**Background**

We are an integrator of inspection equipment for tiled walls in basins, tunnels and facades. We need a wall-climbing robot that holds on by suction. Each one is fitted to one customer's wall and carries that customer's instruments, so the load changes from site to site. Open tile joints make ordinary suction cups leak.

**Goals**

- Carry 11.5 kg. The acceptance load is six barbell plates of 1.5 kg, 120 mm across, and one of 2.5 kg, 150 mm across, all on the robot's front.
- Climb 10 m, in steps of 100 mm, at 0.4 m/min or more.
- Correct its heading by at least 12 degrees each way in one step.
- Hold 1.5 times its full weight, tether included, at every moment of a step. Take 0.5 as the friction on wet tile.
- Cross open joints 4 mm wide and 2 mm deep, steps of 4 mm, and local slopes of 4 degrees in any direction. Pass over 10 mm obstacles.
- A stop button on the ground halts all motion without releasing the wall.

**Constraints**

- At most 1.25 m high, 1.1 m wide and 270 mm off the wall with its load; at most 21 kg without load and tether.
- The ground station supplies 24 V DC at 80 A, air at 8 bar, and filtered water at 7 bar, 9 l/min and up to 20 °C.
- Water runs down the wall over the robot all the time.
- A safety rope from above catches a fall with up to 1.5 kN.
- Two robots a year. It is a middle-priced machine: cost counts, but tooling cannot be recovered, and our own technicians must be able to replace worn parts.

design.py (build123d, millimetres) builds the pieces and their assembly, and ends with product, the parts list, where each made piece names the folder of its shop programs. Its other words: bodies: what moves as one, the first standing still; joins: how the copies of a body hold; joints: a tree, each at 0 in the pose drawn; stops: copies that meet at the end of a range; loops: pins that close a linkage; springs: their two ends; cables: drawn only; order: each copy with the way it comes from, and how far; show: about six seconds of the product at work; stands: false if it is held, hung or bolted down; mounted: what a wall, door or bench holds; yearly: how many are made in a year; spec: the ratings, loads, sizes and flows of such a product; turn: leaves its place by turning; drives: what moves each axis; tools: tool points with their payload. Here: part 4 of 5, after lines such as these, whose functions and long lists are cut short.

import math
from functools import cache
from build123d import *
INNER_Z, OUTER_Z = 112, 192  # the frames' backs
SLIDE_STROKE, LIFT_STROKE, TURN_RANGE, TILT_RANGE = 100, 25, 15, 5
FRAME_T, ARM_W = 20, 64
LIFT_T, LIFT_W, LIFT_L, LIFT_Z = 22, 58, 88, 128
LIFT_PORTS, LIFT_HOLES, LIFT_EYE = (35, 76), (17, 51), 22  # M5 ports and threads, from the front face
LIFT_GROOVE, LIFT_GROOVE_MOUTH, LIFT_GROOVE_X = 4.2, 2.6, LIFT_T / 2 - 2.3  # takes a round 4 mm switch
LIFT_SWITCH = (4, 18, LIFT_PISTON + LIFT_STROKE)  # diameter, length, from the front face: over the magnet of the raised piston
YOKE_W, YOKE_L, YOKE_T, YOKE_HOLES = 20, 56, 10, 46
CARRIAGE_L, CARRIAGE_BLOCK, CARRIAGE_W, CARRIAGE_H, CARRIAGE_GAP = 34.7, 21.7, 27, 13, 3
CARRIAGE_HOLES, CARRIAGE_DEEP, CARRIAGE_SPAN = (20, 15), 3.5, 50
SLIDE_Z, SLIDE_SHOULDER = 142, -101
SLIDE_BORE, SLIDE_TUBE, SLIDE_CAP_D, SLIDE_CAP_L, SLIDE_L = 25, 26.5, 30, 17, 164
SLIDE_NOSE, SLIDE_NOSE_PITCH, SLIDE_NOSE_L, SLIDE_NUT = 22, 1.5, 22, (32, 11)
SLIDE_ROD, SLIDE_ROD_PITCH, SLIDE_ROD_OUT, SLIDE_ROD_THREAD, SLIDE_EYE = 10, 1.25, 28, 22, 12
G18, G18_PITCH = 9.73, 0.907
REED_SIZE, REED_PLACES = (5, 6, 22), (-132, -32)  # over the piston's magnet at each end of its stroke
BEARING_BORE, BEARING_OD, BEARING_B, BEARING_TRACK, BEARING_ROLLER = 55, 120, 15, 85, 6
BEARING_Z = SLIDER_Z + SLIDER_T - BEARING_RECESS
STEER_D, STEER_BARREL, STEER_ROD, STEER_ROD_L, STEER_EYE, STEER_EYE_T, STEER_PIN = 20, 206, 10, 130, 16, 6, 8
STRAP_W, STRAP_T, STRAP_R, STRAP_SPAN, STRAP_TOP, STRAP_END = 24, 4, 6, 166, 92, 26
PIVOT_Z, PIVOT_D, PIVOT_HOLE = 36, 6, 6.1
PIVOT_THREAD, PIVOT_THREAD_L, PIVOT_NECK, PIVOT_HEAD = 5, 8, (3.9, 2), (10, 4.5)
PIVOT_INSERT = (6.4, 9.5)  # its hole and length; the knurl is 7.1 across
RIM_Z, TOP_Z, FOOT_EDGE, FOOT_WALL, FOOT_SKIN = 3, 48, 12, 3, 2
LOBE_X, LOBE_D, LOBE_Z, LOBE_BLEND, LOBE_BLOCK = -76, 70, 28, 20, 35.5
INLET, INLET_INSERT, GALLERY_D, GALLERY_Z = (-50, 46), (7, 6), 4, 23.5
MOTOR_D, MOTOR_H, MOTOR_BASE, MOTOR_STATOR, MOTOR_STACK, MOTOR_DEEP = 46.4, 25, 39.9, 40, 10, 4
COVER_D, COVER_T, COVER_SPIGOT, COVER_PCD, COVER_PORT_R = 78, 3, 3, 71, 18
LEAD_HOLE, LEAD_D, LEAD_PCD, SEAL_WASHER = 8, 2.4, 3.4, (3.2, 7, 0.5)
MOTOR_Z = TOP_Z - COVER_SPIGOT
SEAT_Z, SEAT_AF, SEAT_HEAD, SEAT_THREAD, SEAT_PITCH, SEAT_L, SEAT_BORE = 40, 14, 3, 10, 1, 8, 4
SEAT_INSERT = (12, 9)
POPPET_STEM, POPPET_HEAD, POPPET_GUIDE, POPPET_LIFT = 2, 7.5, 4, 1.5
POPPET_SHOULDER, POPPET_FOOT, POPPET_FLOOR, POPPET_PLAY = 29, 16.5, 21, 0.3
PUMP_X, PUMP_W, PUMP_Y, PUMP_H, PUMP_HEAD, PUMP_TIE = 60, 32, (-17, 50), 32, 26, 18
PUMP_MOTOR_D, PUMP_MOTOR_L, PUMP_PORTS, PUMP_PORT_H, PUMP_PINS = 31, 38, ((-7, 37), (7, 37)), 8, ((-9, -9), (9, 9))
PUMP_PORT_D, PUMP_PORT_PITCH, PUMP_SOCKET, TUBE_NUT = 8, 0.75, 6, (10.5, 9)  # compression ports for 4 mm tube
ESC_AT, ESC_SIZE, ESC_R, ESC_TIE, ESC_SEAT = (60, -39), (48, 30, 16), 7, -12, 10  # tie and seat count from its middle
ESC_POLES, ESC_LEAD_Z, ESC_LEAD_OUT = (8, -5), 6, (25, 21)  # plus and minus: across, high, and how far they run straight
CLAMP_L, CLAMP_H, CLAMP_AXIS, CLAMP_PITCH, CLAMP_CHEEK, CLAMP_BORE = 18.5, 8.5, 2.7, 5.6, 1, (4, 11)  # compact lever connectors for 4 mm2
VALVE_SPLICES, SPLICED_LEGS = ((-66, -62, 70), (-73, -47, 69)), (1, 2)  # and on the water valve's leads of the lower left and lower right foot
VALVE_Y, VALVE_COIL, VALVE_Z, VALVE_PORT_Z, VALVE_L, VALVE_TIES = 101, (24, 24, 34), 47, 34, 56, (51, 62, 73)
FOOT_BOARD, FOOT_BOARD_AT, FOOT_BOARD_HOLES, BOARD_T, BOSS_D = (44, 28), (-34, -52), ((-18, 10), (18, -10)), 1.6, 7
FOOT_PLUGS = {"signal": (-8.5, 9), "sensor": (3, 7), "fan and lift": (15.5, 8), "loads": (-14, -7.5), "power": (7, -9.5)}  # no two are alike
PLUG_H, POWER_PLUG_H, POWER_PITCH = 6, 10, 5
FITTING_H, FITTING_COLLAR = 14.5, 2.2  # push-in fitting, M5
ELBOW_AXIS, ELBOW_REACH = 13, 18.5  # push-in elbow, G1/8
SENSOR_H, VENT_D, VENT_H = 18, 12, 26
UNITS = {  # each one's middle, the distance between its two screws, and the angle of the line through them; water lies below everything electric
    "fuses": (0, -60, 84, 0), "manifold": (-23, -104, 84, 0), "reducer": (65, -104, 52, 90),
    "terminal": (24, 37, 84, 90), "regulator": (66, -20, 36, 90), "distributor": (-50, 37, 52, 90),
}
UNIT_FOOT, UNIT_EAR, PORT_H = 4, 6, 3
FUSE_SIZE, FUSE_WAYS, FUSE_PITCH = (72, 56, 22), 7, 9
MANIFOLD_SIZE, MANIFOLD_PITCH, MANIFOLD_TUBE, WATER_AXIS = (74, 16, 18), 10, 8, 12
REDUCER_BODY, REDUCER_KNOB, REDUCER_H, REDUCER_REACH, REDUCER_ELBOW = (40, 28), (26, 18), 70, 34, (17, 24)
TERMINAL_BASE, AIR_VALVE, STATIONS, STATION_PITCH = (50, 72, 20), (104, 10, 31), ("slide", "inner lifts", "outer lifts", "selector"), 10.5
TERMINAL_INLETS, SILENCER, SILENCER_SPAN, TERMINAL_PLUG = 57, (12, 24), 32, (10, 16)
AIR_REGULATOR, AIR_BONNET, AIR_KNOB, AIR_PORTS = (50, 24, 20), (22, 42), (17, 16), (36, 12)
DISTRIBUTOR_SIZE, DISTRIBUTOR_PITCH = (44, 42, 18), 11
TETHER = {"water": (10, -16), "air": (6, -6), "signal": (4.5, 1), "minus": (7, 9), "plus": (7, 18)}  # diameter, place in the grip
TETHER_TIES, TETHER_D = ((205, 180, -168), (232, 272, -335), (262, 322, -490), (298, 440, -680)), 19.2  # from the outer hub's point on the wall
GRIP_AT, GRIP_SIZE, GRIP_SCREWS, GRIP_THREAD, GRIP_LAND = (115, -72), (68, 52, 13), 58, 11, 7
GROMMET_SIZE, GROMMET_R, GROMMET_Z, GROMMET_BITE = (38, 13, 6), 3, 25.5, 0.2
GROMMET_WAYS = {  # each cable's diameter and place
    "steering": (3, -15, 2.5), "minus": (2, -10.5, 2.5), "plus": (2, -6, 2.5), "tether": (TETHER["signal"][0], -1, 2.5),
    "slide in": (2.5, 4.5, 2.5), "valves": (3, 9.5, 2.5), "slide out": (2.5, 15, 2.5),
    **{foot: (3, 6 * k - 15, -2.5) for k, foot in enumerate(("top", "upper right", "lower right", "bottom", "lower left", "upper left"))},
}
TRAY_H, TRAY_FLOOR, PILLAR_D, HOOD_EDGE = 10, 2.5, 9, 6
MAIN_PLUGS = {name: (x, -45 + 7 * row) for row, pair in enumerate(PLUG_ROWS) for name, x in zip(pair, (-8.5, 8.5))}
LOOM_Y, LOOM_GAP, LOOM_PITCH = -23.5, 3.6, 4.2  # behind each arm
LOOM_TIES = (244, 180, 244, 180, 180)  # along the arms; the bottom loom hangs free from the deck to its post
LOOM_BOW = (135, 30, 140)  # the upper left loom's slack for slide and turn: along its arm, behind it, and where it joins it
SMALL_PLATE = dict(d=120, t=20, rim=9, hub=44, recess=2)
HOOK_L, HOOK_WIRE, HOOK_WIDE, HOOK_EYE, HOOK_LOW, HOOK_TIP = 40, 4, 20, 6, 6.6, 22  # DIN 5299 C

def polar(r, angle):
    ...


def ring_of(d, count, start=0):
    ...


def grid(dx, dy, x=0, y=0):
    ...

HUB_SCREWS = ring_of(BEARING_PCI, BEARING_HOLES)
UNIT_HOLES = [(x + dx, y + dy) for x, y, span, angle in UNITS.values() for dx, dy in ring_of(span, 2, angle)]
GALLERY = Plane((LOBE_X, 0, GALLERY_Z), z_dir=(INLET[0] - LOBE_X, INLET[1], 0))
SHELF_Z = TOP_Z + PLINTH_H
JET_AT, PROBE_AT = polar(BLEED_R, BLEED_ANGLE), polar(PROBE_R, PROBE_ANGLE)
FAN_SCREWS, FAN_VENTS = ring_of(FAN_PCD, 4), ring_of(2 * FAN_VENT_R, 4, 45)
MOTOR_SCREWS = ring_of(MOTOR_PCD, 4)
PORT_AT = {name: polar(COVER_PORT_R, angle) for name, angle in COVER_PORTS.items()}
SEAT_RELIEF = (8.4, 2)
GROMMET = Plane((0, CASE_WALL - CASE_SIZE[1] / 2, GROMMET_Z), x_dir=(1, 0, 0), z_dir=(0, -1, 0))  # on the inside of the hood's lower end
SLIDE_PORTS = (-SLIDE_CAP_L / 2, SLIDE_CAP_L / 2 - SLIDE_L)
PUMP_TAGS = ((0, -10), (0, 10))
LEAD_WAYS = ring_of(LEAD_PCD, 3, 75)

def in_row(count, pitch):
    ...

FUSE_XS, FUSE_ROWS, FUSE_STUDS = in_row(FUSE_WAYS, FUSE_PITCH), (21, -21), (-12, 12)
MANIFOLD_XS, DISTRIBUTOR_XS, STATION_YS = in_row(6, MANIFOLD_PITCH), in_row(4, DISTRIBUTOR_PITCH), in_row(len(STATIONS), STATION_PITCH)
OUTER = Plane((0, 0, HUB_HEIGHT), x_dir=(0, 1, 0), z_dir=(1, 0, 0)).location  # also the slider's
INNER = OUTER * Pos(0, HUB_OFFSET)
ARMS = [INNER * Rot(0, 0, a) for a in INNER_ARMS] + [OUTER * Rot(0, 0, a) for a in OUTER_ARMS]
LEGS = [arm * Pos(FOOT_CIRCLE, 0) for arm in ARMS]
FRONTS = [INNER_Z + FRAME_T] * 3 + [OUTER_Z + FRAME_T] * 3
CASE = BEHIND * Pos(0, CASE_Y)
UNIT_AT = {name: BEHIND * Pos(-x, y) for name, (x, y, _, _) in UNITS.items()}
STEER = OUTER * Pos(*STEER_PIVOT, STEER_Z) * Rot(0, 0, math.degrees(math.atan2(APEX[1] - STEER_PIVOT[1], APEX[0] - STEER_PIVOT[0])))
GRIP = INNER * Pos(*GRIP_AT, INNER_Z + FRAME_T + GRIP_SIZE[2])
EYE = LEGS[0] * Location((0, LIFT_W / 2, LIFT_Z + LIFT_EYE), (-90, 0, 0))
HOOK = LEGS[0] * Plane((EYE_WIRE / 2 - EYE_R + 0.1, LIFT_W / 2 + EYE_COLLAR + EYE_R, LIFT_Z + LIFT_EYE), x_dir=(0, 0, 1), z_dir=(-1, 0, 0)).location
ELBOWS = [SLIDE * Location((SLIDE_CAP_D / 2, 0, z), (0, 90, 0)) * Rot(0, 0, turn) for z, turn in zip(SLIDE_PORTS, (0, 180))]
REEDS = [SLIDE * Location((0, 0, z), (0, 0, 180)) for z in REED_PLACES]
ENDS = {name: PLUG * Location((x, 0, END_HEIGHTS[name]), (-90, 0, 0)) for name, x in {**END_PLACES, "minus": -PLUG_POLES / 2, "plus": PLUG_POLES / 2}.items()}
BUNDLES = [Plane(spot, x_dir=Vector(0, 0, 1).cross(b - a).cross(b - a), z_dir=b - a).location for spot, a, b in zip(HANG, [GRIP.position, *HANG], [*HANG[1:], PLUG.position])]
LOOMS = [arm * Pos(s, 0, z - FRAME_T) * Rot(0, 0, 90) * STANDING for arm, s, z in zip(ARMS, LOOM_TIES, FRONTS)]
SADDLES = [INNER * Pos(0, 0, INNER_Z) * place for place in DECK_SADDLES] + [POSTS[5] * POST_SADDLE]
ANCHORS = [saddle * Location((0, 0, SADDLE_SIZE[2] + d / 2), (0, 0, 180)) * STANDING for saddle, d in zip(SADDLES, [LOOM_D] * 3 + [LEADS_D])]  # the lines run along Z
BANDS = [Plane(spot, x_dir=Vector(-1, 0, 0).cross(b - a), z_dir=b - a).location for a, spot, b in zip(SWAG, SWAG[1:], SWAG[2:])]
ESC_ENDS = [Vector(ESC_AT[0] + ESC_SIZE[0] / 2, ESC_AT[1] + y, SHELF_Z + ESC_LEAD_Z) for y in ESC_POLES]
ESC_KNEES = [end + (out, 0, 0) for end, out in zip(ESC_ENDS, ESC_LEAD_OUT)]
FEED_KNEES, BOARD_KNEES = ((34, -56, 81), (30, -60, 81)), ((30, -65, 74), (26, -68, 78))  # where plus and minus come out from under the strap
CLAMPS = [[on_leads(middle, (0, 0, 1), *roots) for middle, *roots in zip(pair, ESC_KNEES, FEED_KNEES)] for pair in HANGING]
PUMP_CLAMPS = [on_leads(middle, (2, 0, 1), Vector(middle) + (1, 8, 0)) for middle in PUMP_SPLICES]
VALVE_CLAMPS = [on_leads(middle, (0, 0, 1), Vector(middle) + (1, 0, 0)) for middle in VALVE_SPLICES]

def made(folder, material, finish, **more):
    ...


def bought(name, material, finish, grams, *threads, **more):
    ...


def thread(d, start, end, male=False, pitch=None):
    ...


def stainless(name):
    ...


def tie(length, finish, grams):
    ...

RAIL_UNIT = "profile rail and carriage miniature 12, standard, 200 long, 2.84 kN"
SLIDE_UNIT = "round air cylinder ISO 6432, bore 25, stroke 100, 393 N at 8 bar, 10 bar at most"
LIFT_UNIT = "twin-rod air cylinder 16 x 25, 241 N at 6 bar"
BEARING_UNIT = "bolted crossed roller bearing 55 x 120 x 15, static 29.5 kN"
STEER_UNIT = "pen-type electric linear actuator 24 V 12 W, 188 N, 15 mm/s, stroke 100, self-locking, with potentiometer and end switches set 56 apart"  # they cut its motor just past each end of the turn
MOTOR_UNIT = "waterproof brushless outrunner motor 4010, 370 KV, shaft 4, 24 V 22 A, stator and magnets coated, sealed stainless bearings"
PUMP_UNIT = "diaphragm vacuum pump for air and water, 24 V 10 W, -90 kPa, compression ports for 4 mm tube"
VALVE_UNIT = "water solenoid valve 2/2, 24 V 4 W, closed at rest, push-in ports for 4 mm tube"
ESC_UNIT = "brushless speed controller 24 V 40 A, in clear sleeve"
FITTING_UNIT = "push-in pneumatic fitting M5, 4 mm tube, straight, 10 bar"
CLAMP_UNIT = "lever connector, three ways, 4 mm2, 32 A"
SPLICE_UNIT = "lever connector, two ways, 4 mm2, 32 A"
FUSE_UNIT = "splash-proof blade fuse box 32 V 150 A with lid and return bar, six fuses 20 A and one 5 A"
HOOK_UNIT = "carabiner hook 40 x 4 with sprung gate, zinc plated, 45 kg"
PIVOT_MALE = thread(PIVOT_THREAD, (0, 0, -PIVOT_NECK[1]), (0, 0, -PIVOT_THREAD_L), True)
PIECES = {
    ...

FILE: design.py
    "Valve seat": made("valve_seat", "brass C360", "brass", threads=[thread(SEAT_THREAD, (0, 0, -SEAT_L), (0, 0, -SEAT_RELIEF[1]), True, SEAT_PITCH)]),
    "Poppet": made("poppet", "stainless steel 303", "stainless steel"),
    "Poppet spring": made("poppet_spring", "stainless steel 304", "stainless steel"),
    "Setting spring": made("setting_spring", "stainless steel 304", "stainless steel"),
    "Foot board": made("foot_board", "FR4", "black plastic"),
    "Controller board": made("controller_board", "FR4", "green plastic"),
    "Controller tray": made("controller_tray", "PA12", "white plastic"),
    "Controller hood": made("controller_hood", "PA12", "white plastic"),
    "Hood gasket": made("hood_gasket", "foam", "light grey foam"),
    "Cable grommet": made("cable_grommet", "rubber NBR", "black rubber"),
    "Tether grip": made("tether_grip", "PA12", "black plastic"),

    "Rail": bought(RAIL_UNIT, "bearing steel", "ground steel", 130),
    "Carriage": bought(RAIL_UNIT, "bearing steel", "ground steel", 34, *[thread(3, (x, y, CARRIAGE_H), (x, y, CARRIAGE_H - CARRIAGE_DEEP)) for x, y in grid(*CARRIAGE_HOLES)]),
    "Slide cylinder": bought(SLIDE_UNIT, "stainless steel 304 and aluminium", "aluminium", 213, thread(SLIDE_NOSE, (0, 0, 0), (0, 0, SLIDE_NOSE_L), True, SLIDE_NOSE_PITCH),
                             *[thread(G18, (SLIDE_CAP_D / 2, 0, z), (SLIDE_CAP_D / 2 - 7, 0, z), pitch=G18_PITCH) for z in SLIDE_PORTS]),
    "Slide rod": bought(SLIDE_UNIT, "stainless steel", "chrome", 137, thread(SLIDE_ROD, (0, 0, SLIDE_ROD_OUT), (0, 0, SLIDE_ROD_OUT + SLIDE_ROD_THREAD), True, SLIDE_ROD_PITCH)),
    "Nose nut": bought("mounting nut M22 x 1.5 for ISO 6432 cylinders, 32 across flats, 11 thick", "mild steel", "zinc steel", 44, thread(SLIDE_NOSE, (0, 0, 0), (0, 0, SLIDE_NUT[1]), pitch=SLIDE_NOSE_PITCH)),
    "Reed switch": bought("reed switch for round air cylinders, two wires, 5 to 30 V 100 mA", "pbt", "black plastic", 2),
    "Lift switch": bought("reed switch for a round 4 mm cylinder groove, with its clamp screw, two wires, 5 to 30 V 100 mA, IP67", "pbt", "black plastic", 0.5),
    "Elbow": bought("push-in elbow G1/8, 4 mm tube, swivelling, 10 bar", "brass", "nickel", 12, thread(G18, (0, 0, 0), (0, 0, -6), True, G18_PITCH)),
    "Bearing outer ring": bought(BEARING_UNIT, "bearing steel", "ground steel", 631),
    "Bearing inner ring": bought(BEARING_UNIT, "bearing steel", "ground steel", 369, *[thread(5, (x, y, BEARING_B), (x, y, 0)) for x, y in HUB_SCREWS]),
    "Steering barrel": bought(STEER_UNIT, "aluminium", "aluminium", 120),
    "Steering rod": bought(STEER_UNIT, "stainless steel", "stainless steel", 45),
    "Lift cylinder": bought(LIFT_UNIT, "aluminium", "aluminium", 220,
                            *[thread(5, (0, -LIFT_W / 2, z), (0, 5 - LIFT_W / 2, z)) for z in LIFT_PORTS],
                            *[thread(5, (-LIFT_T / 2, 0, z), (13 - LIFT_T / 2, 0, z)) for z in LIFT_HOLES], thread(5, (0, LIFT_W / 2, LIFT_EYE), (0, LIFT_W / 2 - 8, LIFT_EYE))),
    "Lift rods": bought(LIFT_UNIT, "steel and aluminium", "blackened steel", 90,
                        *[thread(4, (0, s * YOKE_HOLES / 2, STRAP_TOP - LIFT_Z), (0, s * YOKE_HOLES / 2, STRAP_TOP - LIFT_Z + YOKE_T)) for s in (-1, 1)]),
    "Fitting": bought(FITTING_UNIT, "brass", "brass", 7.6, thread(5, (0, 0, 0), (0, 0, -4), True)),
    "Fitting collar": bought(FITTING_UNIT, "pom", "blue plastic", 0.14),
    "Motor stator": bought(MOTOR_UNIT, "aluminium, copper and silicon steel", "copper", 66, *[thread(3, (x, y, 0), (x, y, MOTOR_DEEP)) for x, y in MOTOR_SCREWS]),
    "Motor bell": bought(MOTOR_UNIT, "aluminium and steel", "grey anodised", 52, *[thread(3, (x, y, MOTOR_H), (x, y, MOTOR_H - 3.5)) for x, y in FAN_SCREWS]),
    "Pump head": bought(PUMP_UNIT, "pa6", "#383b42 plastic", 80,
                        *[thread(PUMP_PORT_D, (x, y, PUMP_H + PUMP_PORT_H), (x, y, PUMP_H + PUMP_PORT_H - PUMP_SOCKET), True, PUMP_PORT_PITCH) for x, y in PUMP_PORTS]),
    "Tube nut": bought(PUMP_UNIT, "pp", "white plastic", 0.4, thread(PUMP_PORT_D, (0, 0, -PUMP_SOCKET), (0, 0, 0), pitch=PUMP_PORT_PITCH)),
    "Pump motor": bought(PUMP_UNIT, "steel", "zinc steel", 115),
    "Water valve": bought(VALVE_UNIT, "pom and stainless steel", "white plastic", 22, thread(4, (0, 0, VALVE_Z + VALVE_COIL[2] - 0.2), (0, 0, VALVE_Z + VALVE_COIL[2] - 5.2))),
    "Valve coil": bought(VALVE_UNIT, "pa6 over copper", "#2b2c30 plastic", 65),
    "Valve cap": bought(VALVE_UNIT, "pom", "red plastic", 0.2, thread(4, (0, 0, 0), (0, 0, -4), True)),
    "Valve collar": bought(VALVE_UNIT, "pom", "blue plastic", 0.14),
    "Speed controller": bought(ESC_UNIT, "aluminium and FR4", "#c8405a paint", 38),
    "Controller sleeve": bought(ESC_UNIT, "pvc", "clear", 4.5, flexible=True),
    "Controller wrap": bought("milky polyethylene bag 100 x 150, slit along one side", "LDPE", "#d8d6e2 plastic", 8, flexible=True),
    "Lever connector": bought(CLAMP_UNIT, "pc", "#e4dad8 plastic", 2),
    "Connector levers": bought(CLAMP_UNIT, "pa66", "#f0561e plastic", 0.8),
    "Splice connector": bought(SPLICE_UNIT, "pc", "#e4dad8 plastic", 1.5),
    "Splice levers": bought(SPLICE_UNIT, "pa66", "#f0561e plastic", 0.5),
    "Vacuum sensor": bought("vacuum sensor 0 to -101 kPa, 5 V analogue, M5 port", "pbt and brass", "dark grey plastic", 5, thread(5, (0, 0, 0), (0, 0, -4), True)),
    "Temperature probe": bought("NTC thermistor 10 k in a sealed stainless probe 4 x 30, two wires", "stainless steel 304 and epoxy", "stainless steel", 1.5),
    "Vent valve": bought("miniature air solenoid valve 2/2, 24 V 1 W, closed at rest, orifice 0.8, M5 stud with gasket", "brass and copper", "nickel", 16, thread(5, (0, 0, 0), (0, 0, -5), True)),
    "Lead bush": bought("rubber sealing bush for three 2.4 mm leads, in an 8 hole", "rubber NBR", "black rubber", 0.5),
    "Blanking plug": bought("rectangular rubber blanking plug for a 14 x 10 cut-out", "rubber NBR", "black rubber", 0.7),
    "Fuse block": bought(FUSE_UNIT, "pbt and copper", "black plastic", 130),
    "Fuse lid": bought(FUSE_UNIT, "pc", "clear", 6),
    "Water manifold": bought("push-in manifold, 8 mm inlet, six 4 mm outlets, 10 bar", "pbt", "black plastic", 30),
    "Water reducer": bought("miniature water pressure reducer G1/4, non-relieving, 10 bar in at most, locked at 3 bar, 10 l/min, with foot, 10 mm push-in elbow and 8 mm outlet",
                            "pom and stainless steel", "black plastic", 105),
    "Valve terminal": bought("pneumatic valve terminal 24 V 0.8 W, 10 bar, IP65, four 10 mm stations in two pressure zones: three 5/3 valves shut in the middle and one 3/2 selector "
                             "with ports of its own; 4 mm push-in ports, four throttling silencers, 8-pin plug", "aluminium", "dark grey anodised", 430),
    "Air regulator": bought("miniature relieving air regulator, 10 bar in at most, locked at 3 bar, push-in ports: 6 mm inlet with a 4 mm branch, two 4 mm outlets", "pbt and brass", "dark grey plastic", 55),
    "Air distributor": bought("push-in manifold of four stacked sections, each with one inlet and three outlets for 4 mm tube, 10 bar", "pbt", "black plastic", 48),
    "Small plate": bought("barbell plate 1.5 kg, for a 25 mm bar", "steel", "steel", 1500, prop=True),
    "Large plate": bought("barbell plate 2.5 kg, for a 25 mm bar", "steel", "steel", 2500, prop=True),
    "Plate tie": tie(300, "black plastic", 1.4),
    "Hub tie": tie(300, "black plastic", 1.4),
    "Pump tie": tie(200, "white plastic", 0.8),
    "Sleeve tie": tie(140, "white plastic", 0.6),
    "Valve tie": tie(200, "white plastic", 0.6),
    "Loom tie": tie(140, "black plastic", 0.6),
    "Anchor tie": tie(140, "black plastic", 0.6),
    "Lead tie": tie(140, "black plastic", 0.6),
    "Bundle tie": tie(140, "white plastic", 0.6),
    "Tie saddle": bought("saddle mount 16 x 11 for a cable tie, for one M4 screw", "pa66", "black plastic", 1.2),
    "Switch tie": tie(140, "black plastic", 0.6),
    "Case tie": tie(300, "black plastic", 1.4),
    "Tether tie": tie(140, "white plastic", 0.6),
    "Tether plug": bought("keyed two-pole battery plug 120 A with latch, crimped on 16 mm2", "pc and copper", "light grey plastic", 85),
    "Water plug": bought("plug of a locking quick coupling DN 7.2, push-in for 10 mm tube, 10 bar", "brass", "nickel", 34),
    "Air plug": bought("plug of a locking quick coupling DN 5, push-in for 6 mm tube, 10 bar", "brass", "nickel", 17),
    "Signal plug": bought("moulded circular cable plug M12 A, 8 pins, straight, screw-locked, IP67, 30 V, 2 A", "tpu and brass", "black plastic", 15),
    "Eye screw": bought("eye screw M5, stainless", "stainless steel 304", "stainless steel", 8, thread(5, (0, 0, 0), (0, 0, -7), True)),
    "Snap hook": bought(HOOK_UNIT, "mild steel", "zinc steel", 7),
    "Hook gate": bought(HOOK_UNIT, "mild steel", "zinc steel", 2),
    "Pivot screw": bought("shoulder screw 6 x 7, M5, stainless", "stainless steel 304", "stainless steel", 5.3, PIVOT_MALE),
    "Locating screw": bought("shoulder screw 6 x 5, M5, stainless", "stainless steel 304", "stainless steel", 4.9, PIVOT_MALE),
    "Wave washer": bought("wave spring washer DIN137 B 6.4 x 12 x 0.5, for M6", "stainless spring steel 301", "stainless steel", 0.32, flexible=True),
    "Cap lock": bought("grub screw M3, 4 long, brass-tipped, stainless", "stainless steel 304", "stainless steel", 0.14, thread(3, (0, 0, 0), (0, 0, -3.3), True)),
    "Rod nut": bought("thin nut ISO 8675 M10 x 1.25", "mild steel", "zinc steel", 7, thread(SLIDE_ROD, (0, 0, 0), (0, 0, 5), pitch=SLIDE_ROD_PITCH)),
    "Seat insert": bought("grooved brass bush for bonding, M10 x 1 inside, 12 x 9", "brass", "brass", 2.6, thread(SEAT_THREAD, (0, 0, 0), (0, 0, -SEAT_INSERT[1]), pitch=SEAT_PITCH)),
    "Inlet insert": bought("grooved brass bush for bonding, M5 inside, 7 x 6", "brass", "brass", 1, thread(5, (0, 0, 0), (0, 0, -INLET_INSERT[1]))),
    "Pivot insert": bought("knurled heat-set insert M5, 9.5 long, for a 6.4 hole", "brass", "brass", 1, thread(PIVOT_THREAD, (0, 0, 0), (0, 0, -PIVOT_INSERT[1]))),
    "Cover ring": {"bought": "ORING 51x2.5", "material": "rubber NBR"}, "Skirt ring": {"bought": "ORING 51x2.5", "material": "rubber NBR"}, "Sealing washer": {"bought": "NYLON M3"},
    "Cover insert": {"bought": "INSERT M3x6"},  # for a 4.0 hole
    # Screws are set with thread-locker; the valve seat's thread is sealed with it too.
    **{name: stainless(size) for name, size in {
        "Rail screw": "ISO4762 M3x10", "Stop screw": "ISO7380 M4x16", "Nose screw": "ISO4762 M4x16", "Unit screw": "ISO4762 M4x12", "Tray screw": "ISO7380 M4x10",
        "Hood screw": "TAPPING 2.9x13", "Grip screw": "ISO4762 M4x35", "Saddle screw": "ISO7380 M4x10", "Carriage screw": "ISO7380 M3x25", "Lug screw": "ISO7380 M4x10",
        "Ring screw": "ISO4762 M5x16", "Hub screw": "ISO4762 M5x40", "Eye washer": "ISO7089 M5", "Barrel screw": "ISO7380 M5x45", "Apex screw": "ISO7380 M5x30",
        "Apex nut": "ISO7040 M5", "Barrel nut": "ISO7040 M5", "Post screw": "ISO7380 M5x30", "Cylinder screw": "ISO7380 M5x30", "Strap screw": "ISO4762 M4x12",
        "Gallery plug": "ISO2338 5x10", "Cover screw": "ISO4762 M3x8", "Motor screw": "ISO4762 M3x10", "Fan screw": "ISO7380 M3x10", "Regulator screw": "TAPPING 2.9x13", "Board screw": "TAPPING 2.9x9.5"}.items()},
}

LEG_NAMES = ("top", "lower left", "lower right", "upper right", "upper left", "bottom")
LEG_FRAMES = ["inner frame"] * 3 + ["outer frame"] * 3
OUT, IN, RISE, FALL = [1, 0, 0], [-1, 0, 0], [0, 0, 1], [0, 0, -1]


def point(place, x=0, y=0, z=0):
    return [round(v, 3) for v in (place * Pos(x, y, z)).position]


def way(place, x=0, y=0, z=0):
    return [round(v, 4) for v in ((place * Pos(x, y, z)).position - place.position).normalized()]


def some(name, count=1, lot=0):
    """The names of `count` copies; a leg's copies are its own lot."""
    return [f"{name}-{count * lot + k + 1}" for k in range(count)]


def lots(lot, **counts):
    return [copy for name, count in counts.items() for copy in some(name.replace("_", " "), count, lot)]


def fittings(k, *which):
    return [f"{name}-{4 * k + j + 1}" for j in which for name in ("Fitting", "Fitting collar")]


def connectors(k):
    """Body and levers of each connector that hangs on a foot's leads."""
    splices = [k] + [len(LEGS) + n for n, leg in enumerate(SPLICED_LEGS) if leg == k]
    kinds = [("Lever connector", "Connector levers", k)] + [("Splice connector", "Splice levers", lot) for lot in splices]
    return [list(pair) for body, levers, lot in kinds for pair in zip(some(body, 2, lot), some(levers, 2, lot))]


def arm_end(k):
    return lots(k, Post=1, Post_screw=2, Lift_cylinder=1, Lift_switch=1, Cylinder_screw=2, Small_plate=1, Plate_tie=2) + fittings(k, 0, 1)


BODIES = {
    "inner frame": ["Inner frame-1"],
    "slider": lots(0, Slider=1, Carriage=4, Riser=2, Carriage_screw=16, Rod_lug=1, Lug_screw=2, Rod_nut=2, Slide_rod=1, Bearing_outer_ring=1, Ring_screw=8, Apex_screw=1, Apex_nut=1)
    + lots(1, Eye_bush=1, Eye_washer=1),
    "outer frame": lots(0, Outer_frame=1, Bearing_inner_ring=1, Hub_adapter=1, Hub_screw=8, Barrel_screw=1, Barrel_nut=1, Eye_bush=1, Eye_washer=1, Large_plate=1, Hub_tie=2)
    + arm_end(3) + arm_end(4) + arm_end(5) + ["Loom tie-4", "Loom tie-5", "Tie saddle-4", "Saddle screw-4", "Lead tie-1", "Bundle tie-2"],
    "steering barrel": ["Steering barrel-1"],
    "steering rod": ["Steering rod-1"],
}
JOINTS = [
    {"name": "slide", "type": "slide", "on": "inner frame", "moves": "slider", "at": point(OUTER, z=SLIDE_Z), "axis": RISE, "range": [0, SLIDE_STROKE]},
    {"name": "turn", "type": "hinge", "on": "slider", "moves": "outer frame", "at": point(OUTER, z=BEARING_Z + BEARING_B / 2), "axis": OUT, "range": [-TURN_RANGE, TURN_RANGE],
     "after": {"slide": SLIDE_STROKE}},  # it turns only while the "slide in" switch is made; with the slide run out, the side feet would meet past 12 degrees
    {"name": "steering eye", "type": "hinge", "on": "outer frame", "moves": "steering barrel", "at": point(STEER), "axis": OUT, "range": [-20, 20]},
    {"name": "steering stroke", "type": "slide", "on": "steering barrel", "moves": "steering rod", "at": point(STEER, STEER_BARREL), "axis": way(STEER, 1), "range": [-30, 30]},
]
DRIVES = [
    {"joint": "slide", "by": ["Slide cylinder-1", "Slide rod-1"], "rated": 329, "peak": 393, "speed": 100},  # in and out, at 8 bar
    {"joint": "turn", "by": ["Steering barrel-1", "Steering rod-1"], "rated": 19, "peak": 19, "speed": 8},
]
STOP_LIST = [{"joint": "slide", "at": end, "between": ["Slide rod-1", "Slide cylinder-1"]} for end in (0, SLIDE_STROKE)]
JOINS = [["Snap hook-1", "Eye screw-1", "linked"], *[[t, "Outer frame-1", "tie"] for t in some("Hub tie", 2)]]
JOINS += [[t, held, "tie"] for t, switch in zip(some("Switch tie", 2), some("Reed switch", 2)) for held in (switch, "Slide cylinder-1")]
JOINS += [[t, f"{frame.capitalize()}-1", "tie"] for t, frame in zip(some("Loom tie", len(LOOMS)), LEG_FRAMES)]
JOINS += [[t, saddle, "tie"] for t, saddle in zip(lots(0, Anchor_tie=3, Lead_tie=1), some("Tie saddle", len(SADDLES)))]
JOINS += [["Case tie-1", held, "tie"] for held in ("Controller wrap-1", "Inner frame-1")] + [["Hood gasket-1", "Controller tray-1", "glue"], ["Fuse lid-1", "Fuse block-1", "snap"]]
JOINS += [[rubber, "Controller hood-1", "press"] for rubber in ("Blanking plug-1", "Cable grommet-1")]
SPRINGS = []

for k, (name, frame, leg) in enumerate(zip(LEG_NAMES, LEG_FRAMES, LEGS)):
    n, strap, foot, fan, poppet = k + 1, f"{name} strap", f"{name} foot", f"{name} fan", f"{name} poppet"
    housing = f"Foot housing-{n}"
    BODIES[strap] = lots(k, Strap=1, Lift_rods=1, Strap_screw=2, Water_valve=1, Valve_coil=1, Valve_cap=1, Valve_collar=2, Valve_tie=len(VALVE_TIES))
    BODIES[foot] = lots(k, Foot_housing=1, Sealing_ring=1, Sealing_lip=1, Pivot_insert=2, Pivot_screw=1, Locating_screw=1, Wave_washer=1, Cover_insert=4, Inlet_insert=1, Seat_insert=1,
                        Gallery_plug=1, Motor_cover=1, Cover_screw=4, Motor_stator=1, Tube_nut=2,
                        Motor_screw=4, Vacuum_sensor=1, Lead_bush=1, Poppet_spring=1, Valve_seat=1, Diaphragm=1, Diaphragm_disc=1, Setting_spring=1, Regulator_cover=1, Regulator_screw=4,
                        Regulator_cap=1, Pump_head=1, Pump_motor=1, Pump_tie=1, Speed_controller=1, Controller_sleeve=1, Sleeve_tie=1,
                        Foot_board=1, Board_screw=2, Cover_ring=1, Skirt_ring=1, Sealing_washer=4, Vent_valve=1, Cap_lock=1, Temperature_probe=1) + fittings(k, 2, 3) + sum(connectors(k), [])
    BODIES[fan] = lots(k, Fan=1, Motor_bell=1, Fan_screw=4)
    BODIES[poppet] = [f"Poppet-{n}"]
    JOINTS += [
        {"name": f"{name} lift", "type": "slide", "on": frame, "moves": strap, "at": point(leg, z=LIFT_Z), "axis": OUT, "range": [0, LIFT_STROKE]},
        {"name": f"{name} tilt", "type": "hinge", "on": strap, "moves": foot, "at": point(leg, z=PIVOT_Z), "axis": way(leg, y=1), "range": [-TILT_RANGE, TILT_RANGE],
         "holds_by": [f"Wave washer-{n}", f"Strap-{n}"]},
        {"name": fan, "type": "hinge", "on": foot, "moves": fan, "at": point(leg, z=MOTOR_Z - MOTOR_H / 2), "axis": OUT},
        {"name": poppet, "type": "slide", "on": foot, "moves": poppet, "at": point(leg, LOBE_X, 0, POPPET_FLOOR), "axis": OUT, "range": [-POPPET_LIFT, 0], "holds_by": "load"},
    ]
    DRIVES += [
        # In and out, at 3 bar. Two feet that land early pull 164 N on the holding foot between them; with 116 N from the weight, that is two thirds of its suction.
        {"joint": f"{name} lift", "by": [f"Lift cylinder-{n}", f"Lift rods-{n}"], "rated": 90, "peak": 121, "speed": 100},
        {"joint": fan, "by": [f"Motor stator-{n}", f"Motor bell-{n}"], "rated": 0.4, "peak": 0.57, "speed": 80 * 360},  # at 72 rev/s the water ring holds 90 kPa, 420 N
    ]
    STOP_LIST += [
        *[{"joint": f"{name} lift", "at": end, "between": [f"Lift rods-{n}", f"Lift cylinder-{n}"]} for end in (0, LIFT_STROKE)],
        *[{"joint": f"{name} tilt", "at": end, "between": [f"Strap-{n}", housing]} for end in (-TILT_RANGE, TILT_RANGE)],
        {"joint": poppet, "at": 0, "between": [f"Poppet-{n}", f"Valve seat-{n}"]},
        {"joint": poppet, "at": -POPPET_LIFT, "between": [f"Poppet-{n}", housing]},
    ]
    SPRINGS.append({"copy": f"Poppet spring-{n}", "from": [foot, point(leg, LOBE_X, 0, POPPET_FLOOR)], "to": [poppet, point(leg, LOBE_X, 0, POPPET_SHOULDER)]})
    JOINS += [[insert, housing, "press"] for insert in lots(k, Pivot_insert=2, Cover_insert=4)]  # knurled and set with heat
    JOINS += [[wetted, housing, "glue"] for wetted in lots(k, Inlet_insert=1, Seat_insert=1, Gallery_plug=1, Temperature_probe=1)]  # epoxy seals them all round
    JOINS.append([f"Lift switch-{n}", f"Lift cylinder-{n}", "clamp"])
    JOINS += [[part, f"Water valve-{n}", "snap"] for part in lots(k, Valve_collar=2)]
    JOINS += [[glued, housing, "glue"] for glued in lots(k, Sealing_ring=1, Sealing_lip=1)] + [[f"Diaphragm disc-{n}", f"Diaphragm-{n}", "glue"], [f"Lead bush-{n}", f"Motor cover-{n}", "glue"]]
    JOINS += [[t, held, "tie"] for ties, pair in (
        (some("Pump tie", 1, k), (f"Pump head-{n}", housing)), (some("Sleeve tie", 1, k), (f"Controller sleeve-{n}", housing)),
        (some("Valve tie", len(VALVE_TIES), k), (f"Valve coil-{n}", f"Strap-{n}")), (some("Plate tie", 2, k), [f"{frame.capitalize()}-1"])) for t in ties for held in pair]


def put(names, side=None, travel=40):
    return {"put": names, **({"from": side, "travel": travel} if side else {})}


def tied(names):
    return [{"put": [name], "in_place": "tied"} for name in names]


def built_aside(name, steps, side, travel):
    return [{"group": name, "steps": steps}, put([f"@{name}"], side, travel)]


def foot_steps(k):
    own = lambda **counts: lots(k, **counts)
    sides = [way(LEGS[k], y=s) for s in (1, -1)]
    motor = [put(own(Motor_cover=1)), put(own(Cover_ring=1), IN), put(own(Skirt_ring=1), IN), put(own(Motor_stator=1, Motor_bell=1), IN), put(own(Sealing_washer=4), OUT), put(own(Motor_screw=4), OUT),
             put(own(Vacuum_sensor=1, Vent_valve=1, Lead_bush=1), OUT), put(fittings(k, 2), OUT)]
    diaphragm = [put(own(Diaphragm=1)), put(own(Diaphragm_disc=1), OUT)]
    return [
        put(own(Foot_housing=1)), put(own(Cover_insert=4, Inlet_insert=1, Seat_insert=1, Temperature_probe=1), OUT, 50), *[put([insert], side) for insert, side in zip(own(Pivot_insert=2), sides)],
        put(own(Gallery_plug=1), way(LEGS[k] * GALLERY.location, z=-1)), *built_aside(f"{LEG_NAMES[k]} motor", motor, OUT, 70), put(own(Cover_screw=4), OUT),
        put(own(Fan=1), IN), put(own(Fan_screw=4), IN), put(own(Sealing_ring=1, Sealing_lip=1), IN, 20), put(fittings(k, 3), OUT),
        put(own(Poppet_spring=1), OUT, 60), put(own(Poppet=1), OUT, 70), put(own(Valve_seat=1), OUT, 50), *built_aside(f"{LEG_NAMES[k]} diaphragm", diaphragm, OUT, 40),
        put(own(Setting_spring=1), OUT), put(own(Regulator_cover=1), OUT), put(own(Regulator_screw=4), OUT, 50), put(own(Regulator_cap=1), OUT, 20),
        put(own(Cap_lock=1), way(LEGS[k], -1), 10),
        put(own(Foot_board=1), OUT), put(own(Board_screw=2), OUT),
        put(own(Speed_controller=1, Controller_sleeve=1), OUT), put(own(Pump_head=1, Pump_motor=1), OUT), put(own(Tube_nut=2), OUT), *tied(own(Sleeve_tie=1, Pump_tie=1)),
    ]


def leg_steps(k):
    own, name = lambda **counts: lots(k, **counts), LEG_NAMES[k]
    sides, outward, inward = [way(LEGS[k], y=s) for s in (1, -1)], way(LEGS[k], 1), way(LEGS[k], -1)
    post_side, screw_side = (OUT, IN) if k < 3 else (IN, OUT)
    lift = [put(own(Post=1)), put(own(Lift_cylinder=1, Lift_rods=1), outward), put(own(Cylinder_screw=2), inward), put(own(Lift_switch=1), OUT),
            *[put(fittings(k, j), sides[1]) for j in (0, 1)]]
    return [
        *built_aside(f"{name} lift", lift, post_side, 130), put(own(Post_screw=2), screw_side), put(own(Strap=1), IN), put(own(Strap_screw=2), IN, 70),
        *built_aside(f"{name} foot", foot_steps(k), IN, 130),
        put(own(Pivot_screw=1), sides[1]), put(own(Wave_washer=1), sides[0]), put(own(Locating_screw=1), sides[0]),
        put(own(Water_valve=1, Valve_coil=1, Valve_cap=1, Valve_collar=2), sides[0]), *tied(own(Valve_tie=len(VALVE_TIES))), *[put(pair, OUT, 15) for pair in connectors(k)],
    ]


RIGHT = way(OUTER, 1)
STEERED_FRAME = [put(["Outer frame-1"]), *[put(names, IN) for names in (["Eye bush-1"], ["Steering barrel-1", "Steering rod-1"], ["Eye washer-1"], ["Barrel screw-1"])],
                 put(["Barrel nut-1"], OUT)]
ORDER = [
    put(["Inner frame-1"]), put(some("Rail", 2), OUT), put(some("Rail screw", 16), OUT),
    put(["Carriage-2", "Carriage-4"], FALL, 120), put(["Carriage-1", "Carriage-3"], FALL, 70), put(some("Rail stop", 4), OUT), put(some("Stop screw", 8), OUT),
    *built_aside("slide drive", [put(["Slide cylinder-1", "Slide rod-1"]), put(some("Elbow", 2), RIGHT), put(["Nose block-1"], FALL, 160), put(["Nose nut-1"], FALL, 160)], OUT, 50),
    put(some("Nose screw", 2), OUT), put(some("Reed switch", 2), OUT), *tied(some("Switch tie", 2)),
    put(["Rod nut-1"], FALL), put(["Rod lug-1"], FALL), put(["Rod nut-2"], FALL),
    put(lots(0, Fuse_block=1, Water_manifold=1, Water_reducer=1, Valve_terminal=1, Air_regulator=1, Air_distributor=1, Controller_tray=1), IN),
    put(lots(0, Unit_screw=len(UNIT_HOLES), Tray_screw=2), IN), put(["Fuse lid-1"], IN),
    put(["Hood gasket-1"], IN), put(["Controller board-1"], IN), put(["Controller hood-1"], IN), put(some("Hood screw", 4), IN), put(["Blanking plug-1"], RISE),
    put(["Cable grommet-1"], FALL, 10), {"put": ["Controller wrap-1"], "in_place": "wound"}, *tied(["Case tie-1"]),
    *[put(names, way(GRIP, z=1)) for names in (["Tether grip-1"], ["Tether grip-2"], some("Grip screw", 2))],
    put(some("Riser", 2), OUT), put(["Slider-1"], OUT), put(some("Carriage screw", 16), OUT), put(some("Lug screw", 2), IN),
    put(["Bearing outer ring-1", "Bearing inner ring-1"], OUT), put(some("Ring screw", 8), OUT), put(["Hub adapter-1"], OUT),
    put(["Eye bush-2"], OUT), *built_aside("steered frame", STEERED_FRAME, OUT, 40), put(some("Hub screw", 8), OUT, 50),
    put(["Eye washer-2"], OUT), put(["Apex screw-1"], OUT), put(["Apex nut-1"], IN, 15),
    *[step for k in range(len(LEGS)) for step in leg_steps(k)],
    *[put(some(name, 1, k), way(saddle, z=1), 20) for k, saddle in enumerate(SADDLES) for name in ("Tie saddle", "Saddle screw")],
    *tied(lots(0, Loom_tie=len(LOOMS), Anchor_tie=3, Lead_tie=1, Bundle_tie=len(BANDS), Tether_tie=len(TETHER_TIES))),
    put(lots(0, Tether_plug=1, Water_plug=1, Air_plug=1, Signal_plug=1), RISE), put(["Eye screw-1"], way(EYE, z=1)),
    {"put": ["Snap hook-1"], "turn": {"at": point(HOOK, z=HOOK_EYE / 2), "axis": way(HOOK, y=1), "angle": 90}, "path": [[12 * v for v in way(HOOK, -1)], [25 * v for v in way(HOOK, z=1)]]},
    put(["Hook gate-1"], way(HOOK, 1), 20),
    {"put": ["Small plate-1"], "path": [[3, 0, 0], [0, SMALL_PLATE["d"], 0]]},  # from the side, under the slider's tip
    put(lots(0, Small_plate=6, Large_plate=1)[1:], OUT), *tied(lots(0, Plate_tie=12, Hub_tie=2)),
]


# Supply, from an isolated ground unit with its own 80 A fuse and main switch, through the tether:
#   SUCTION rail, 24 V 80 A, red and black 16 mm2 to the fuse box. Each foot has a 20 A fuse and a pair of 12 AWG leads to the two three-way lever connectors that hang by it. They feed
#     the speed controller (40 A; it draws 10 A, and gives the fan motor 22 A at most by its three leads) and, by 14 AWG leads and an XT30 plug, the foot board. There each branch has
#     its own fuse, so that a stalled pump stops nothing else: Q1, pump, by two two-way connectors, 0.4 A and 2.5 A at its start; Q2, water valve, 0.17 A, and Q3, vent, 0.04 A; 5 V for processor, sensors and lift switch.
#   LOGIC, 24 V 5 A from the seventh fuse to the controller. Behind a 0.5 A fuse its converter gives 5 V 0.5 A to the processor, the isolated 5 V converter of the RS-422 link,
#     the steering potentiometer and the slide's two reed switches. The link's two pairs and its own ground run down the signal cable, and meet power minus nowhere.
#   WALK rail, 24 V, from LOGIC by a 2 A fuse of its own down the signal cable to the stop button and back. When it opens, the steering bridge (1.4 A; actuator, 0.5 A) and the seven
#     valve switches (slide in and out, inner and outer feet down and up, selector; 0.04 A each) go dead: the three 5/3 valves shut in the middle and hold their cylinders where they are,
#     and the actuator's screw holds the turn. Suction runs on, since it alone keeps the robot on the wall; if the supply fails, the safety rope does. No drive has a brake.
#   Air, 8 bar, to the regulator, which gives the lifts 3 bar: one valve and two rows of the distributor to each tripod, two tubes to each cylinder.
#     At rest the selector gives the slide's valve 3 bar as well. Every stroke starts so, and gets 8 bar only if it then stands, because it has to lift or has reached its end.
#     Lowering 162 N, the throttled rod side bears (147 + 162) N on 412 mm2: 7.5 bar, or 8.6 with the whole payload on the outer frame.
#   Water, filtered, 7 bar on the ground and 9 l/min at most. The 10 x 7.5 tube loses 2.3 bar at that flow and a 10 m climb 1 bar, so the reducer always has enough to hold
#     3 bar at the manifold: one tube to each foot's valve, and on to its regulator. At 1.5 l/min a foot fills in four seconds, and 0.25 l/min then cool it.
# Each foot's signal cable is one serial line and its fused return; the foot board reads vacuum sensor, temperature probe and lift switch, and pulses the speed controller.
# It reports water over 40 C as a blocked bleed; the other tripod then takes hold, and the robot is brought down.
# Slide and turn move only while three lift switches report their feet raised, and the other three feet their vacuum. The chamber is open to the wall, so a raised foot's fan stays off.
# To take hold, the fan starts, then water and pump. To let go, water and pump stop and the vent opens; the fan stops last, so that no water is sucked to the motor.
# The steering cable carries the motor's pair and the potentiometer's three.

RED, BLACK_LEAD, GREY, TUBE = "#c8202c rubber", "black rubber", "#9c9892 rubber", "#c6c2ba plastic"


def via(body, place, *corners):
    return [(body, (place * Pos(*c)).position) for c in corners]


def cable(d, finish, *runs):
    """Each corner of its runs is rounded as widely as fits; where it passes to another body, it hangs free."""
    bodies, corners = zip(*[c for run in runs for c in run])
    straights = [b - a for a, b in zip(corners, corners[1:])]
    need = [0, *[math.tan(math.radians(u.get_angle(v)) / 2) + 1e-6 for u, v in zip(straights, straights[1:])], 0]
    radii = [s.length / (a + b) for s, a, b in zip(straights, need, need[1:])]
    points = [(bodies[0], corners[0], straights[0])]
    for k in range(1, len(straights)):
        radius, come, go = min(radii[k - 1:k + 1]), straights[k - 1].normalized(), straights[k].normalized()
        marks = [(corners[k] - come * radius * need[k], come)] * (bodies[k - 1] == bodies[k])
        if need[k] > 0.5 and bodies[k - 1] == bodies[k] == bodies[k + 1]:
            marks.append((corners[k] + (go - come).normalized() * radius * (math.hypot(1, need[k]) - 1), come + go))
        marks += [(corners[k] + go * radius * need[k], go)] * (bodies[k] == bodies[k + 1])
        for spot, heading in marks:
            if min((spot - points[-1][1]).length, (spot - corners[-1]).length) > d:
                points.append((bodies[k], spot, heading))
    points.append((bodies[-1], corners[-1], straights[-1]))
    return {"d": d, "finish": finish, "through": [[body, [round(v, 2) for v in spot], [round(v, 3) for v in heading.normalized()]] for body, spot, heading in points]}


def on_deck(*corners):
    return via("inner frame", INNER, *corners)


def from_port(x, y, z, sweep):
    """Out of a port that faces the wall, down to the level on which the line sweeps away."""
    return on_deck((x, y, z), (x, y, sweep))


def plug_top(name):
    return BOARD_T + (POWER_PLUG_H if name == "power" else PLUG_H)


def from_controller(plug, hole, level=None):
    """From a socket out through its hole in the grommet, and from there to the level on which it sweeps away."""
    (x, y), (d, across, up) = MAIN_PLUGS[plug], GROMMET_WAYS[hole]
    inside = via("inner frame", CASE, (x, y, TRAY_H + plug_top(plug)), (x, y, 32.5 + y / 10))
    through = via("inner frame", CASE * GROMMET.location, *[(across, up, z) for z in (-3, 1, GROMMET_SIZE[2], GROMMET_SIZE[2] + 3 * d + 4 - up)])
    bend = (INNER.inverse() * Pos(through[-1][1])).position
    return inside + through + (on_deck((bend.X, bend.Y, level)) if level else [])


def unit_port(unit, x, y, high, level):
    """x and y count from the unit's middle, along the deck's axes."""
    return from_port(UNITS[unit][0] + x, UNITS[unit][1] + y, INNER_Z - high, level)


def valve_port(station, x, level):
    return unit_port("terminal", x * STATION_PITCH, STATION_YS[STATIONS.index(station)], TERMINAL_BASE[2] + AIR_VALVE[2] + PORT_H, level)


def distributor_port(column, row, level):
    return unit_port("distributor", DISTRIBUTOR_XS[column], STATION_YS[row], DISTRIBUTOR_SIZE[2] + PORT_H, level)


def through_tie(body, place, spot, before, after):
    return via(body, place, *[(*spot, z) for z in (-before, 0, after)])


WAYS, AIR_WAYS = (3, 1, 5, 4, 0, 2), (1, 0, 2, 2, 0, 1)  # each leg's way on fuse block and manifold, and on the distributor, from the left; the seventh fuse serves the controller
LOOM = {"plus": (-1, 0), "minus": (-1, 1), "signal": (0, 0), "raise": (0, 1), "lower": (1, 0), "water": (1, 1)}  # place behind an arm: across, toward the wall
ROUND_LOOM, ROUND_LEADS = dict(zip(LOOM, ring_of(2 * LOOM_PITCH, 6, -60))), dict(zip(LOOM, ring_of(LOOM_PITCH, 3)))  # place in a round tie
LEVELS = {"plus": 76, "minus": 72, "water": 68, "lower": 64, "raise": 60, "signal": 56}  # on which each kind of line crosses behind the deck
AISLE = -3  # y of the free way between valve terminal and air regulator
SOCKET = {name: (FOOT_BOARD_AT[0] + x, FOOT_BOARD_AT[1] + y) for name, (x, y) in FOOT_PLUGS.items()}

PORT_Y, PUMP_TOP = -LIFT_W / 2 - FITTING_H - FITTING_COLLAR, SHELF_Z + PUMP_H


def source(k, line):
    level = LEVELS[line]
    if line in ("plus", "minus"):
        return unit_port("fuses", FUSE_XS[WAYS[k]], FUSE_ROWS[line == "minus"], FUSE_SIZE[2], level)
    if line == "water":
        return unit_port("manifold", MANIFOLD_XS[WAYS[k]], 0, MANIFOLD_SIZE[2] + PORT_H, level)
    if line == "signal":
        return from_controller(LEG_NAMES[k], LEG_NAMES[k], level)
    return distributor_port(AIR_WAYS[k], 2 * (k > 2) + (line == "raise"), level)


def along_arm(k, line):
    """From behind the hub to beyond the leg's last tie. Lines to the outer frame flex between an anchor on the deck and a tie on their leg, so that no plug is pulled."""
    across, deep = (LOOM_PITCH * n for n in LOOM[line])
    y, z, frame, level = LOOM_Y + across, FRONTS[k] - FRAME_T - LOOM_GAP - deep, LEG_FRAMES[k], LEVELS[line]
    if k == 5:
        gathered = [] if line == "water" else on_deck((-44, -96, level))
        return gathered + [corner for body, place in zip(("inner frame", "inner frame", frame), (ANCHORS[2], *BANDS)) for corner in through_tie(body, place, ROUND_LOOM[line], 10, 16)]
    tied_down = via(frame, ARMS[k], *[(LOOM_TIES[k] + s, y, z) for s in (-14, 0, 16)])
    aisle = [] if line == "signal" else on_deck(*[(-36, AISLE, level)] * (line in ("lower", "raise")), (16, AISLE, level))
    if k == 0:
        past_valves = [(6, y - 34, 52 - deep), (70, y - 34, 52 - deep)] if aisle else [(80, y - 34, level)]
        return aisle + via(frame, ARMS[k], *past_valves, (134, y - 22, z), (216, y - 15, z)) + tied_down
    if k == 1:
        return via(frame, ARMS[k], (105, y, level)) + tied_down
    if k == 2:
        return on_deck((24, -60, level)) * (line not in ("plus", "minus", "water")) + via(frame, ARMS[k], (105, y, level), (180, y, level)) + tied_down
    anchor = through_tie("inner frame", ANCHORS[k - 3], ROUND_LOOM[line], INNER_Z + FRAME_T / 2 - level, 20)
    if k == 3:
        return aisle + on_deck((88, AISLE, level) if aisle else (64, 74, level)) + anchor + tied_down
    gathered = on_deck((-74, 88, level)) if line == "signal" else on_deck((-60, 6, level), (-92, 6, level))
    bow, behind, joins = LOOM_BOW
    return gathered + anchor + via(frame, ARMS[k], (bow - across, y, z - behind), (joins, y, z)) + tied_down


def leg_cables(k):
    name, frame, leg = LEG_NAMES[k], LEG_FRAMES[k], LEGS[k]
    arm, strap, foot = (lambda *corners, body=body: via(body, leg, *corners) for body in (frame, f"{name} strap", f"{name} foot"))
    out_of = lambda socket, high, x=0, y=0: foot(*[(SOCKET[socket][0] + x, SOCKET[socket][1] + y, z) for z in (SHELF_Z + plug_top(socket), high)])
    into = lambda clamp, way: via(f"{name} foot", leg * clamp, *[(0, way * CLAMP_PITCH, z) for z in (8, 0, 2 - CLAMP_BORE[1])])
    level = FRONTS[k] - FRAME_T - LOOM_GAP if k < 5 else 132
    feed = lambda line, d, finish, *rest: cable(d, finish, source(k, line), along_arm(k, line), *rest)
    on_post = lambda line: through_tie(frame, ANCHORS[3], ROUND_LEADS[line], 20, 14)
    esc_out, esc_z, coil_z = ESC_AT[0] - ESC_SIZE[0] / 2, SHELF_Z + ESC_LEAD_Z, sum(VALVE_TIES[1:]) / 2
    valve_end, fitting_top = VALVE_L / 2 + FITTING_COLLAR, TOP_Z + FITTING_H + FITTING_COLLAR
    (drain_x, drain_y), (vacuum_x, vacuum_y) = ((PUMP_X + x, y) for x, y in PUMP_PORTS)
    (vent_x, vent_y), tube_end = PORT_AT["vent"], PUMP_TOP + PUMP_PORT_H - PUMP_SOCKET
    lines = [
        feed("signal", 3, GREY, arm((-66, -52, level - 4)) if k < 5 else on_post("signal") + arm((-7, -76, level + 4), (-42, -70, level)), out_of("signal", 96)[::-1]),
        feed("water", 4, TUBE, arm((-102, 48, level - 8)),
              strap((-62, VALVE_Y - 6, VALVE_PORT_Z + 8), (-46, VALVE_Y, VALVE_PORT_Z), (-valve_end, VALVE_Y, VALVE_PORT_Z))),
        cable(4, TUBE, strap((valve_end, VALVE_Y, VALVE_PORT_Z), (52, VALVE_Y, VALVE_PORT_Z), (44, 88, 72)), foot((16, 62, 78), (-16, 56, 80), (*INLET, 86), (*INLET, fitting_top))),
        cable(4, TUBE, foot((*PORT_AT["pump"], fitting_top + COVER_T), (*PORT_AT["pump"], 80), (38, 28, 118), (vacuum_x, vacuum_y, 118), (vacuum_x, vacuum_y, tube_end))),
        cable(4, TUBE, foot((drain_x, drain_y, tube_end), (drain_x, drain_y, 111), (48, 68, 111), (46, 72, 56))),
        cable(2, BLACK_LEAD, out_of("sensor", 70, y=-2), foot((*PROBE_AT, 70), (*PROBE_AT, TOP_Z))),
        cable(2, BLACK_LEAD, out_of("sensor", 82, y=1), foot((*PORT_AT["sensor"], 82), (*PORT_AT["sensor"], TOP_Z + COVER_T + SENSOR_H))),
        cable(2, BLACK_LEAD, arm((LIFT_GROOVE_X, 0, LIFT_Z + LIFT_SWITCH[2]), (LIFT_GROOVE_X, 0, 150), (22, 0, 138), (20, -44, 132)), out_of("fan and lift", 104, y=2)[::-1]),
        cable(2, BLACK_LEAD, out_of("fan and lift", 72, y=-2), foot(*[(x, ESC_AT[1] - 7, z) for x, z in ((4, 72), (20, esc_z), (esc_out, esc_z))])),
    ]
    for (dx, dy), y in zip(LEAD_WAYS, (9, 3, 6)):
        bush = [(PORT_AT["leads"][0] + dx, PORT_AT["leads"][1] + dy, z) for z in (66, TOP_Z + COVER_T + 2, MOTOR_Z - MOTOR_DEEP)]
        lines.append(cable(LEAD_D, BLACK_LEAD, foot(*[(esc_out - x, ESC_AT[1] + y - 4, esc_z) for x in (0, 12)], *bush)))
    for line, z, reach in zip(("lower", "raise"), LIFT_PORTS[::-1], (44, 34)):
        lines.append(feed(line, 4, TUBE, arm((-62, -56, min(level - 4, LIFT_Z + z)), (0, PORT_Y - reach, LIFT_Z + z), (0, PORT_Y, LIFT_Z + z))))
    for pole, (line, finish) in enumerate((("plus", RED), ("minus", BLACK_LEAD))):
        (tag_x, tag_y), gap = PUMP_TAGS[pole], 2 * pole - 1
        clamp, (_, lane_y, lane_z) = CLAMPS[k][pole], FEED_KNEES[pole]
        under_strap = arm((-70, -46 - 8 * pole, level)) + foot((-36, lane_y + 4, lane_z), (-14, lane_y + 3, lane_z), FEED_KNEES[pole])
        to_valve = foot((-48 + gap, -30, 74), (-34 + gap, 10, 60), (-30 + gap, 50, 58)) + strap((-40, VALVE_Y - gap, coil_z), (-VALVE_COIL[0] / 2, VALVE_Y - gap, coil_z))
        to_pump = foot((PUMP_X - 22, tag_y, 136), (PUMP_X + tag_x, tag_y, 136), (PUMP_X + tag_x, tag_y, PUMP_TOP + PUMP_MOTOR_L + 4))
        lines += [
            feed(line, 3.6, finish, under_strap if k < 5 else on_post(line) + foot((26, lane_y - 14, 122), (56, lane_y - 10, 90)), into(clamp, 0)),
            cable(3.6, finish, foot(ESC_ENDS[pole], ESC_KNEES[pole]), into(clamp, 1)),
            cable(3.2, finish, out_of("power", BOARD_KNEES[pole][2], -gap * POWER_PITCH / 2), foot(BOARD_KNEES[pole]), into(clamp, -1)),
            cable(1.6, finish, out_of("loads", 78, 2 * gap, 2), foot((-38 + gap, -30, 78), (-34 + gap, vent_y - gap, 73), (vent_x - VENT_D / 2, vent_y - gap, 73))),
            cable(1.6, finish, out_of("loads", 76, 2 * gap, -2), foot((-4, -26 + gap, 78), (26, -10 + gap, 82)), into(PUMP_CLAMPS[pole], 0.5)),
            cable(1.6, finish, into(PUMP_CLAMPS[pole], -0.5)[::-1], to_pump),
        ]
        if k in SPLICED_LEGS:
            lines += [cable(1.6, finish, out_of("loads", VALVE_SPLICES[pole][2], 2 * gap), into(VALVE_CLAMPS[pole], 0.5)[1 - pole:]),
                      cable(1.6, finish, into(VALVE_CLAMPS[pole], -0.5)[::-1], to_valve)]
        else:
            lines.append(cable(1.6, finish, out_of("loads", 82, 2 * gap), to_valve))
    return lines


BUNDLE = {"water": 50, "air": 140, "signal": 185, "plus": 235, "minus": 305}  # at which angle each of the tether's lines lies in the ties


def tether_line(name, finish, inboard, top, level):
    """From its unit to `level` behind the arm, over the arm's upper edge at y = `top`, down through the grip and on to its plug."""
    d, x = TETHER[name]
    over = on_deck((GRIP_AT[0] + x, top, level))
    gripped = via("inner frame", GRIP, *[(x, y, 0) for y in (top - GRIP_AT[1], GRIP_SIZE[1] / 2, -GRIP_SIZE[1] / 2, -64)])
    hanging = [corner for tied_at in BUNDLES for corner in through_tie("inner frame", tied_at, polar((TETHER_D - d) / 2, BUNDLE[name]), 40, 40)]
    return cable(d, finish, inboard, over, gripped, hanging, via("inner frame", ENDS[name], *[(0, 0, z) for z in (-80, 0, 11)]))


def air_tubes():
    (outlets, inlets), (low, high) = (in_row(2, pitch) for pitch in AIR_PORTS)
    regulator = lambda x, y, level: unit_port("regulator", x, y, AIR_REGULATOR[2] + PORT_H, level)
    zone = lambda side, level: unit_port("terminal", 0, side * TERMINAL_INLETS / 2, TERMINAL_BASE[2] + PORT_H, level)
    lines = [
        tether_line("air", TUBE, regulator(inlets, low, 66), 2, 66),
        cable(4, TUBE, regulator(inlets, high, 42), valve_port("selector", 1, 42)[::-1]),
        cable(4, TUBE, regulator(outlets, low, 38), on_deck((4, 10, 38)), valve_port("selector", -1, 38)[::-1]),
        cable(4, TUBE, regulator(outlets, high, 38), on_deck((52, 66, 38)), zone(1, 38)[::-1]),
        cable(4, TUBE, valve_port("selector", 0, 36), zone(-1, 36)[::-1]),
    ]
    for row in range(len(STATION_YS)):
        level = 45 - 4 * (row % 2)
        lines.append(cable(4, TUBE, valve_port(STATIONS[1 + row // 2], row % 2 - 0.5, level), distributor_port(-1, row, level)[::-1]))
    for elbow, side, y in zip(ELBOWS, (-0.5, 0.5), (-26, -16)):
        mouth = (INNER.inverse() * elbow * Pos(ELBOW_REACH, 0, ELBOW_AXIS)).position
        lines.append(cable(4, TUBE, valve_port("slide", side, 44), on_deck((mouth.X, y, 44), (mouth.X, y, INNER_Z + FRAME_T - 4), (mouth.X, y, SLIDE_Z), tuple(mouth))))
    return lines


def hub_cables():
    (_, fuse_y, *_), (reducer_x, water_y, *_), (terminal_x, terminal_y, *_) = UNITS["fuses"], UNITS["reducer"], UNITS["terminal"]
    (minus_y, plus_y), fuse_end, studs = (fuse_y + 1.5 * y for y in FUSE_STUDS), FUSE_SIZE[0] / 2, INNER_Z - FUSE_SIZE[2] / 2 - 3
    minus_x, plus_x = (GRIP_AT[0] + TETHER[pole][1] for pole in ("minus", "plus"))
    from_stud = lambda y: on_deck(*[(fuse_end + x, y, studs) for x in (-8, 0, 20)])
    water_z, elbow_y = INNER_Z - WATER_AXIS, water_y + REDUCER_ELBOW[1]
    plug_x, plug_y, plug_z = terminal_x - TERMINAL_BASE[0] / 2 - TERMINAL_PLUG[1], terminal_y + TERMINAL_INLETS / 2, INNER_Z - TERMINAL_BASE[2] / 2
    lines = [
        tether_line("minus", BLACK_LEAD, from_stud(minus_y) + on_deck((92, minus_y, 84), (minus_x, minus_y, 84)), -10, 84),
        tether_line("plus", RED, from_stud(plus_y) + on_deck((plus_x, plus_y, 101)), 2, 101),
        tether_line("water", TUBE, on_deck(*[(reducer_x + REDUCER_REACH, elbow_y + y, water_z) for y in (-16, 0, 12)]), 2, 70),
        tether_line("signal", GREY, from_controller("tether", "tether", 48) + on_deck((110, 78, 48)), -8, 48),
        cable(MANIFOLD_TUBE, TUBE, via("inner frame", UNIT_AT["reducer"], *[(REDUCER_REACH + x, 0, WATER_AXIS) for x in (-14, 0)]),
              via("inner frame", UNIT_AT["manifold"], (8 - MANIFOLD_SIZE[0] / 2, 0, WATER_AXIS))),
        cable(3, GREY, from_controller("valves", "valves"), on_deck((plug_x - 16, 85, 96), (plug_x - 16, plug_y, plug_z), (plug_x, plug_y, plug_z))),
        cable(3, BLACK_LEAD, from_controller("steering", "steering", 53), on_deck((68, 78, 53)), through_tie("inner frame", ANCHORS[0], (0, 0), INNER_Z + FRAME_T / 2 - 53, 20),
              on_deck((108, 76, 142), (150, 70, 148)), via("steering barrel", STEER, *[(24, y, 0) for y in (-60, -30, -STEER_D / 2)])),
    ]
    for pole, finish, y in zip(("plus", "minus"), (RED, BLACK_LEAD), FUSE_ROWS):
        lines.append(cable(2, finish, from_controller("power", pole, 52), on_deck((-GROMMET_WAYS[pole][1], -10, 52)), unit_port("fuses", FUSE_XS[-1], y, FUSE_SIZE[2], 52)[::-1]))
    for name, reed, end, y in zip(("slide in", "slide out"), REEDS, (1, -1), (-18, -26)):
        x, tip, z = (INNER.inverse() * reed * Pos((SLIDE_TUBE + REED_SIZE[0]) / 2, 0, end * REED_SIZE[2] / 2)).position
        lines.append(cable(2.5, GREY, from_controller("slide ends", name, 52), on_deck((x, y, 52), (x, y, INNER_Z + FRAME_T - 4), (x, y, z), (x, tip, z))))
    return lines + air_tubes()


CABLES = hub_cables() + [line for k in range(len(LEGS)) for line in leg_cables(k)]


def tripod(legs, lift, fans):
    """One tripod's feet at `lift`, and every fan turned on to `fans` turns (inner, outer)."""
    return {**{f"{LEG_NAMES[k]} lift": lift for k in legs}, **{f"{name} fan": 360 * fans[k > 2] for k, name in enumerate(LEG_NAMES)}}


INNER_LEGS, OUTER_LEGS = range(3), range(3, 6)
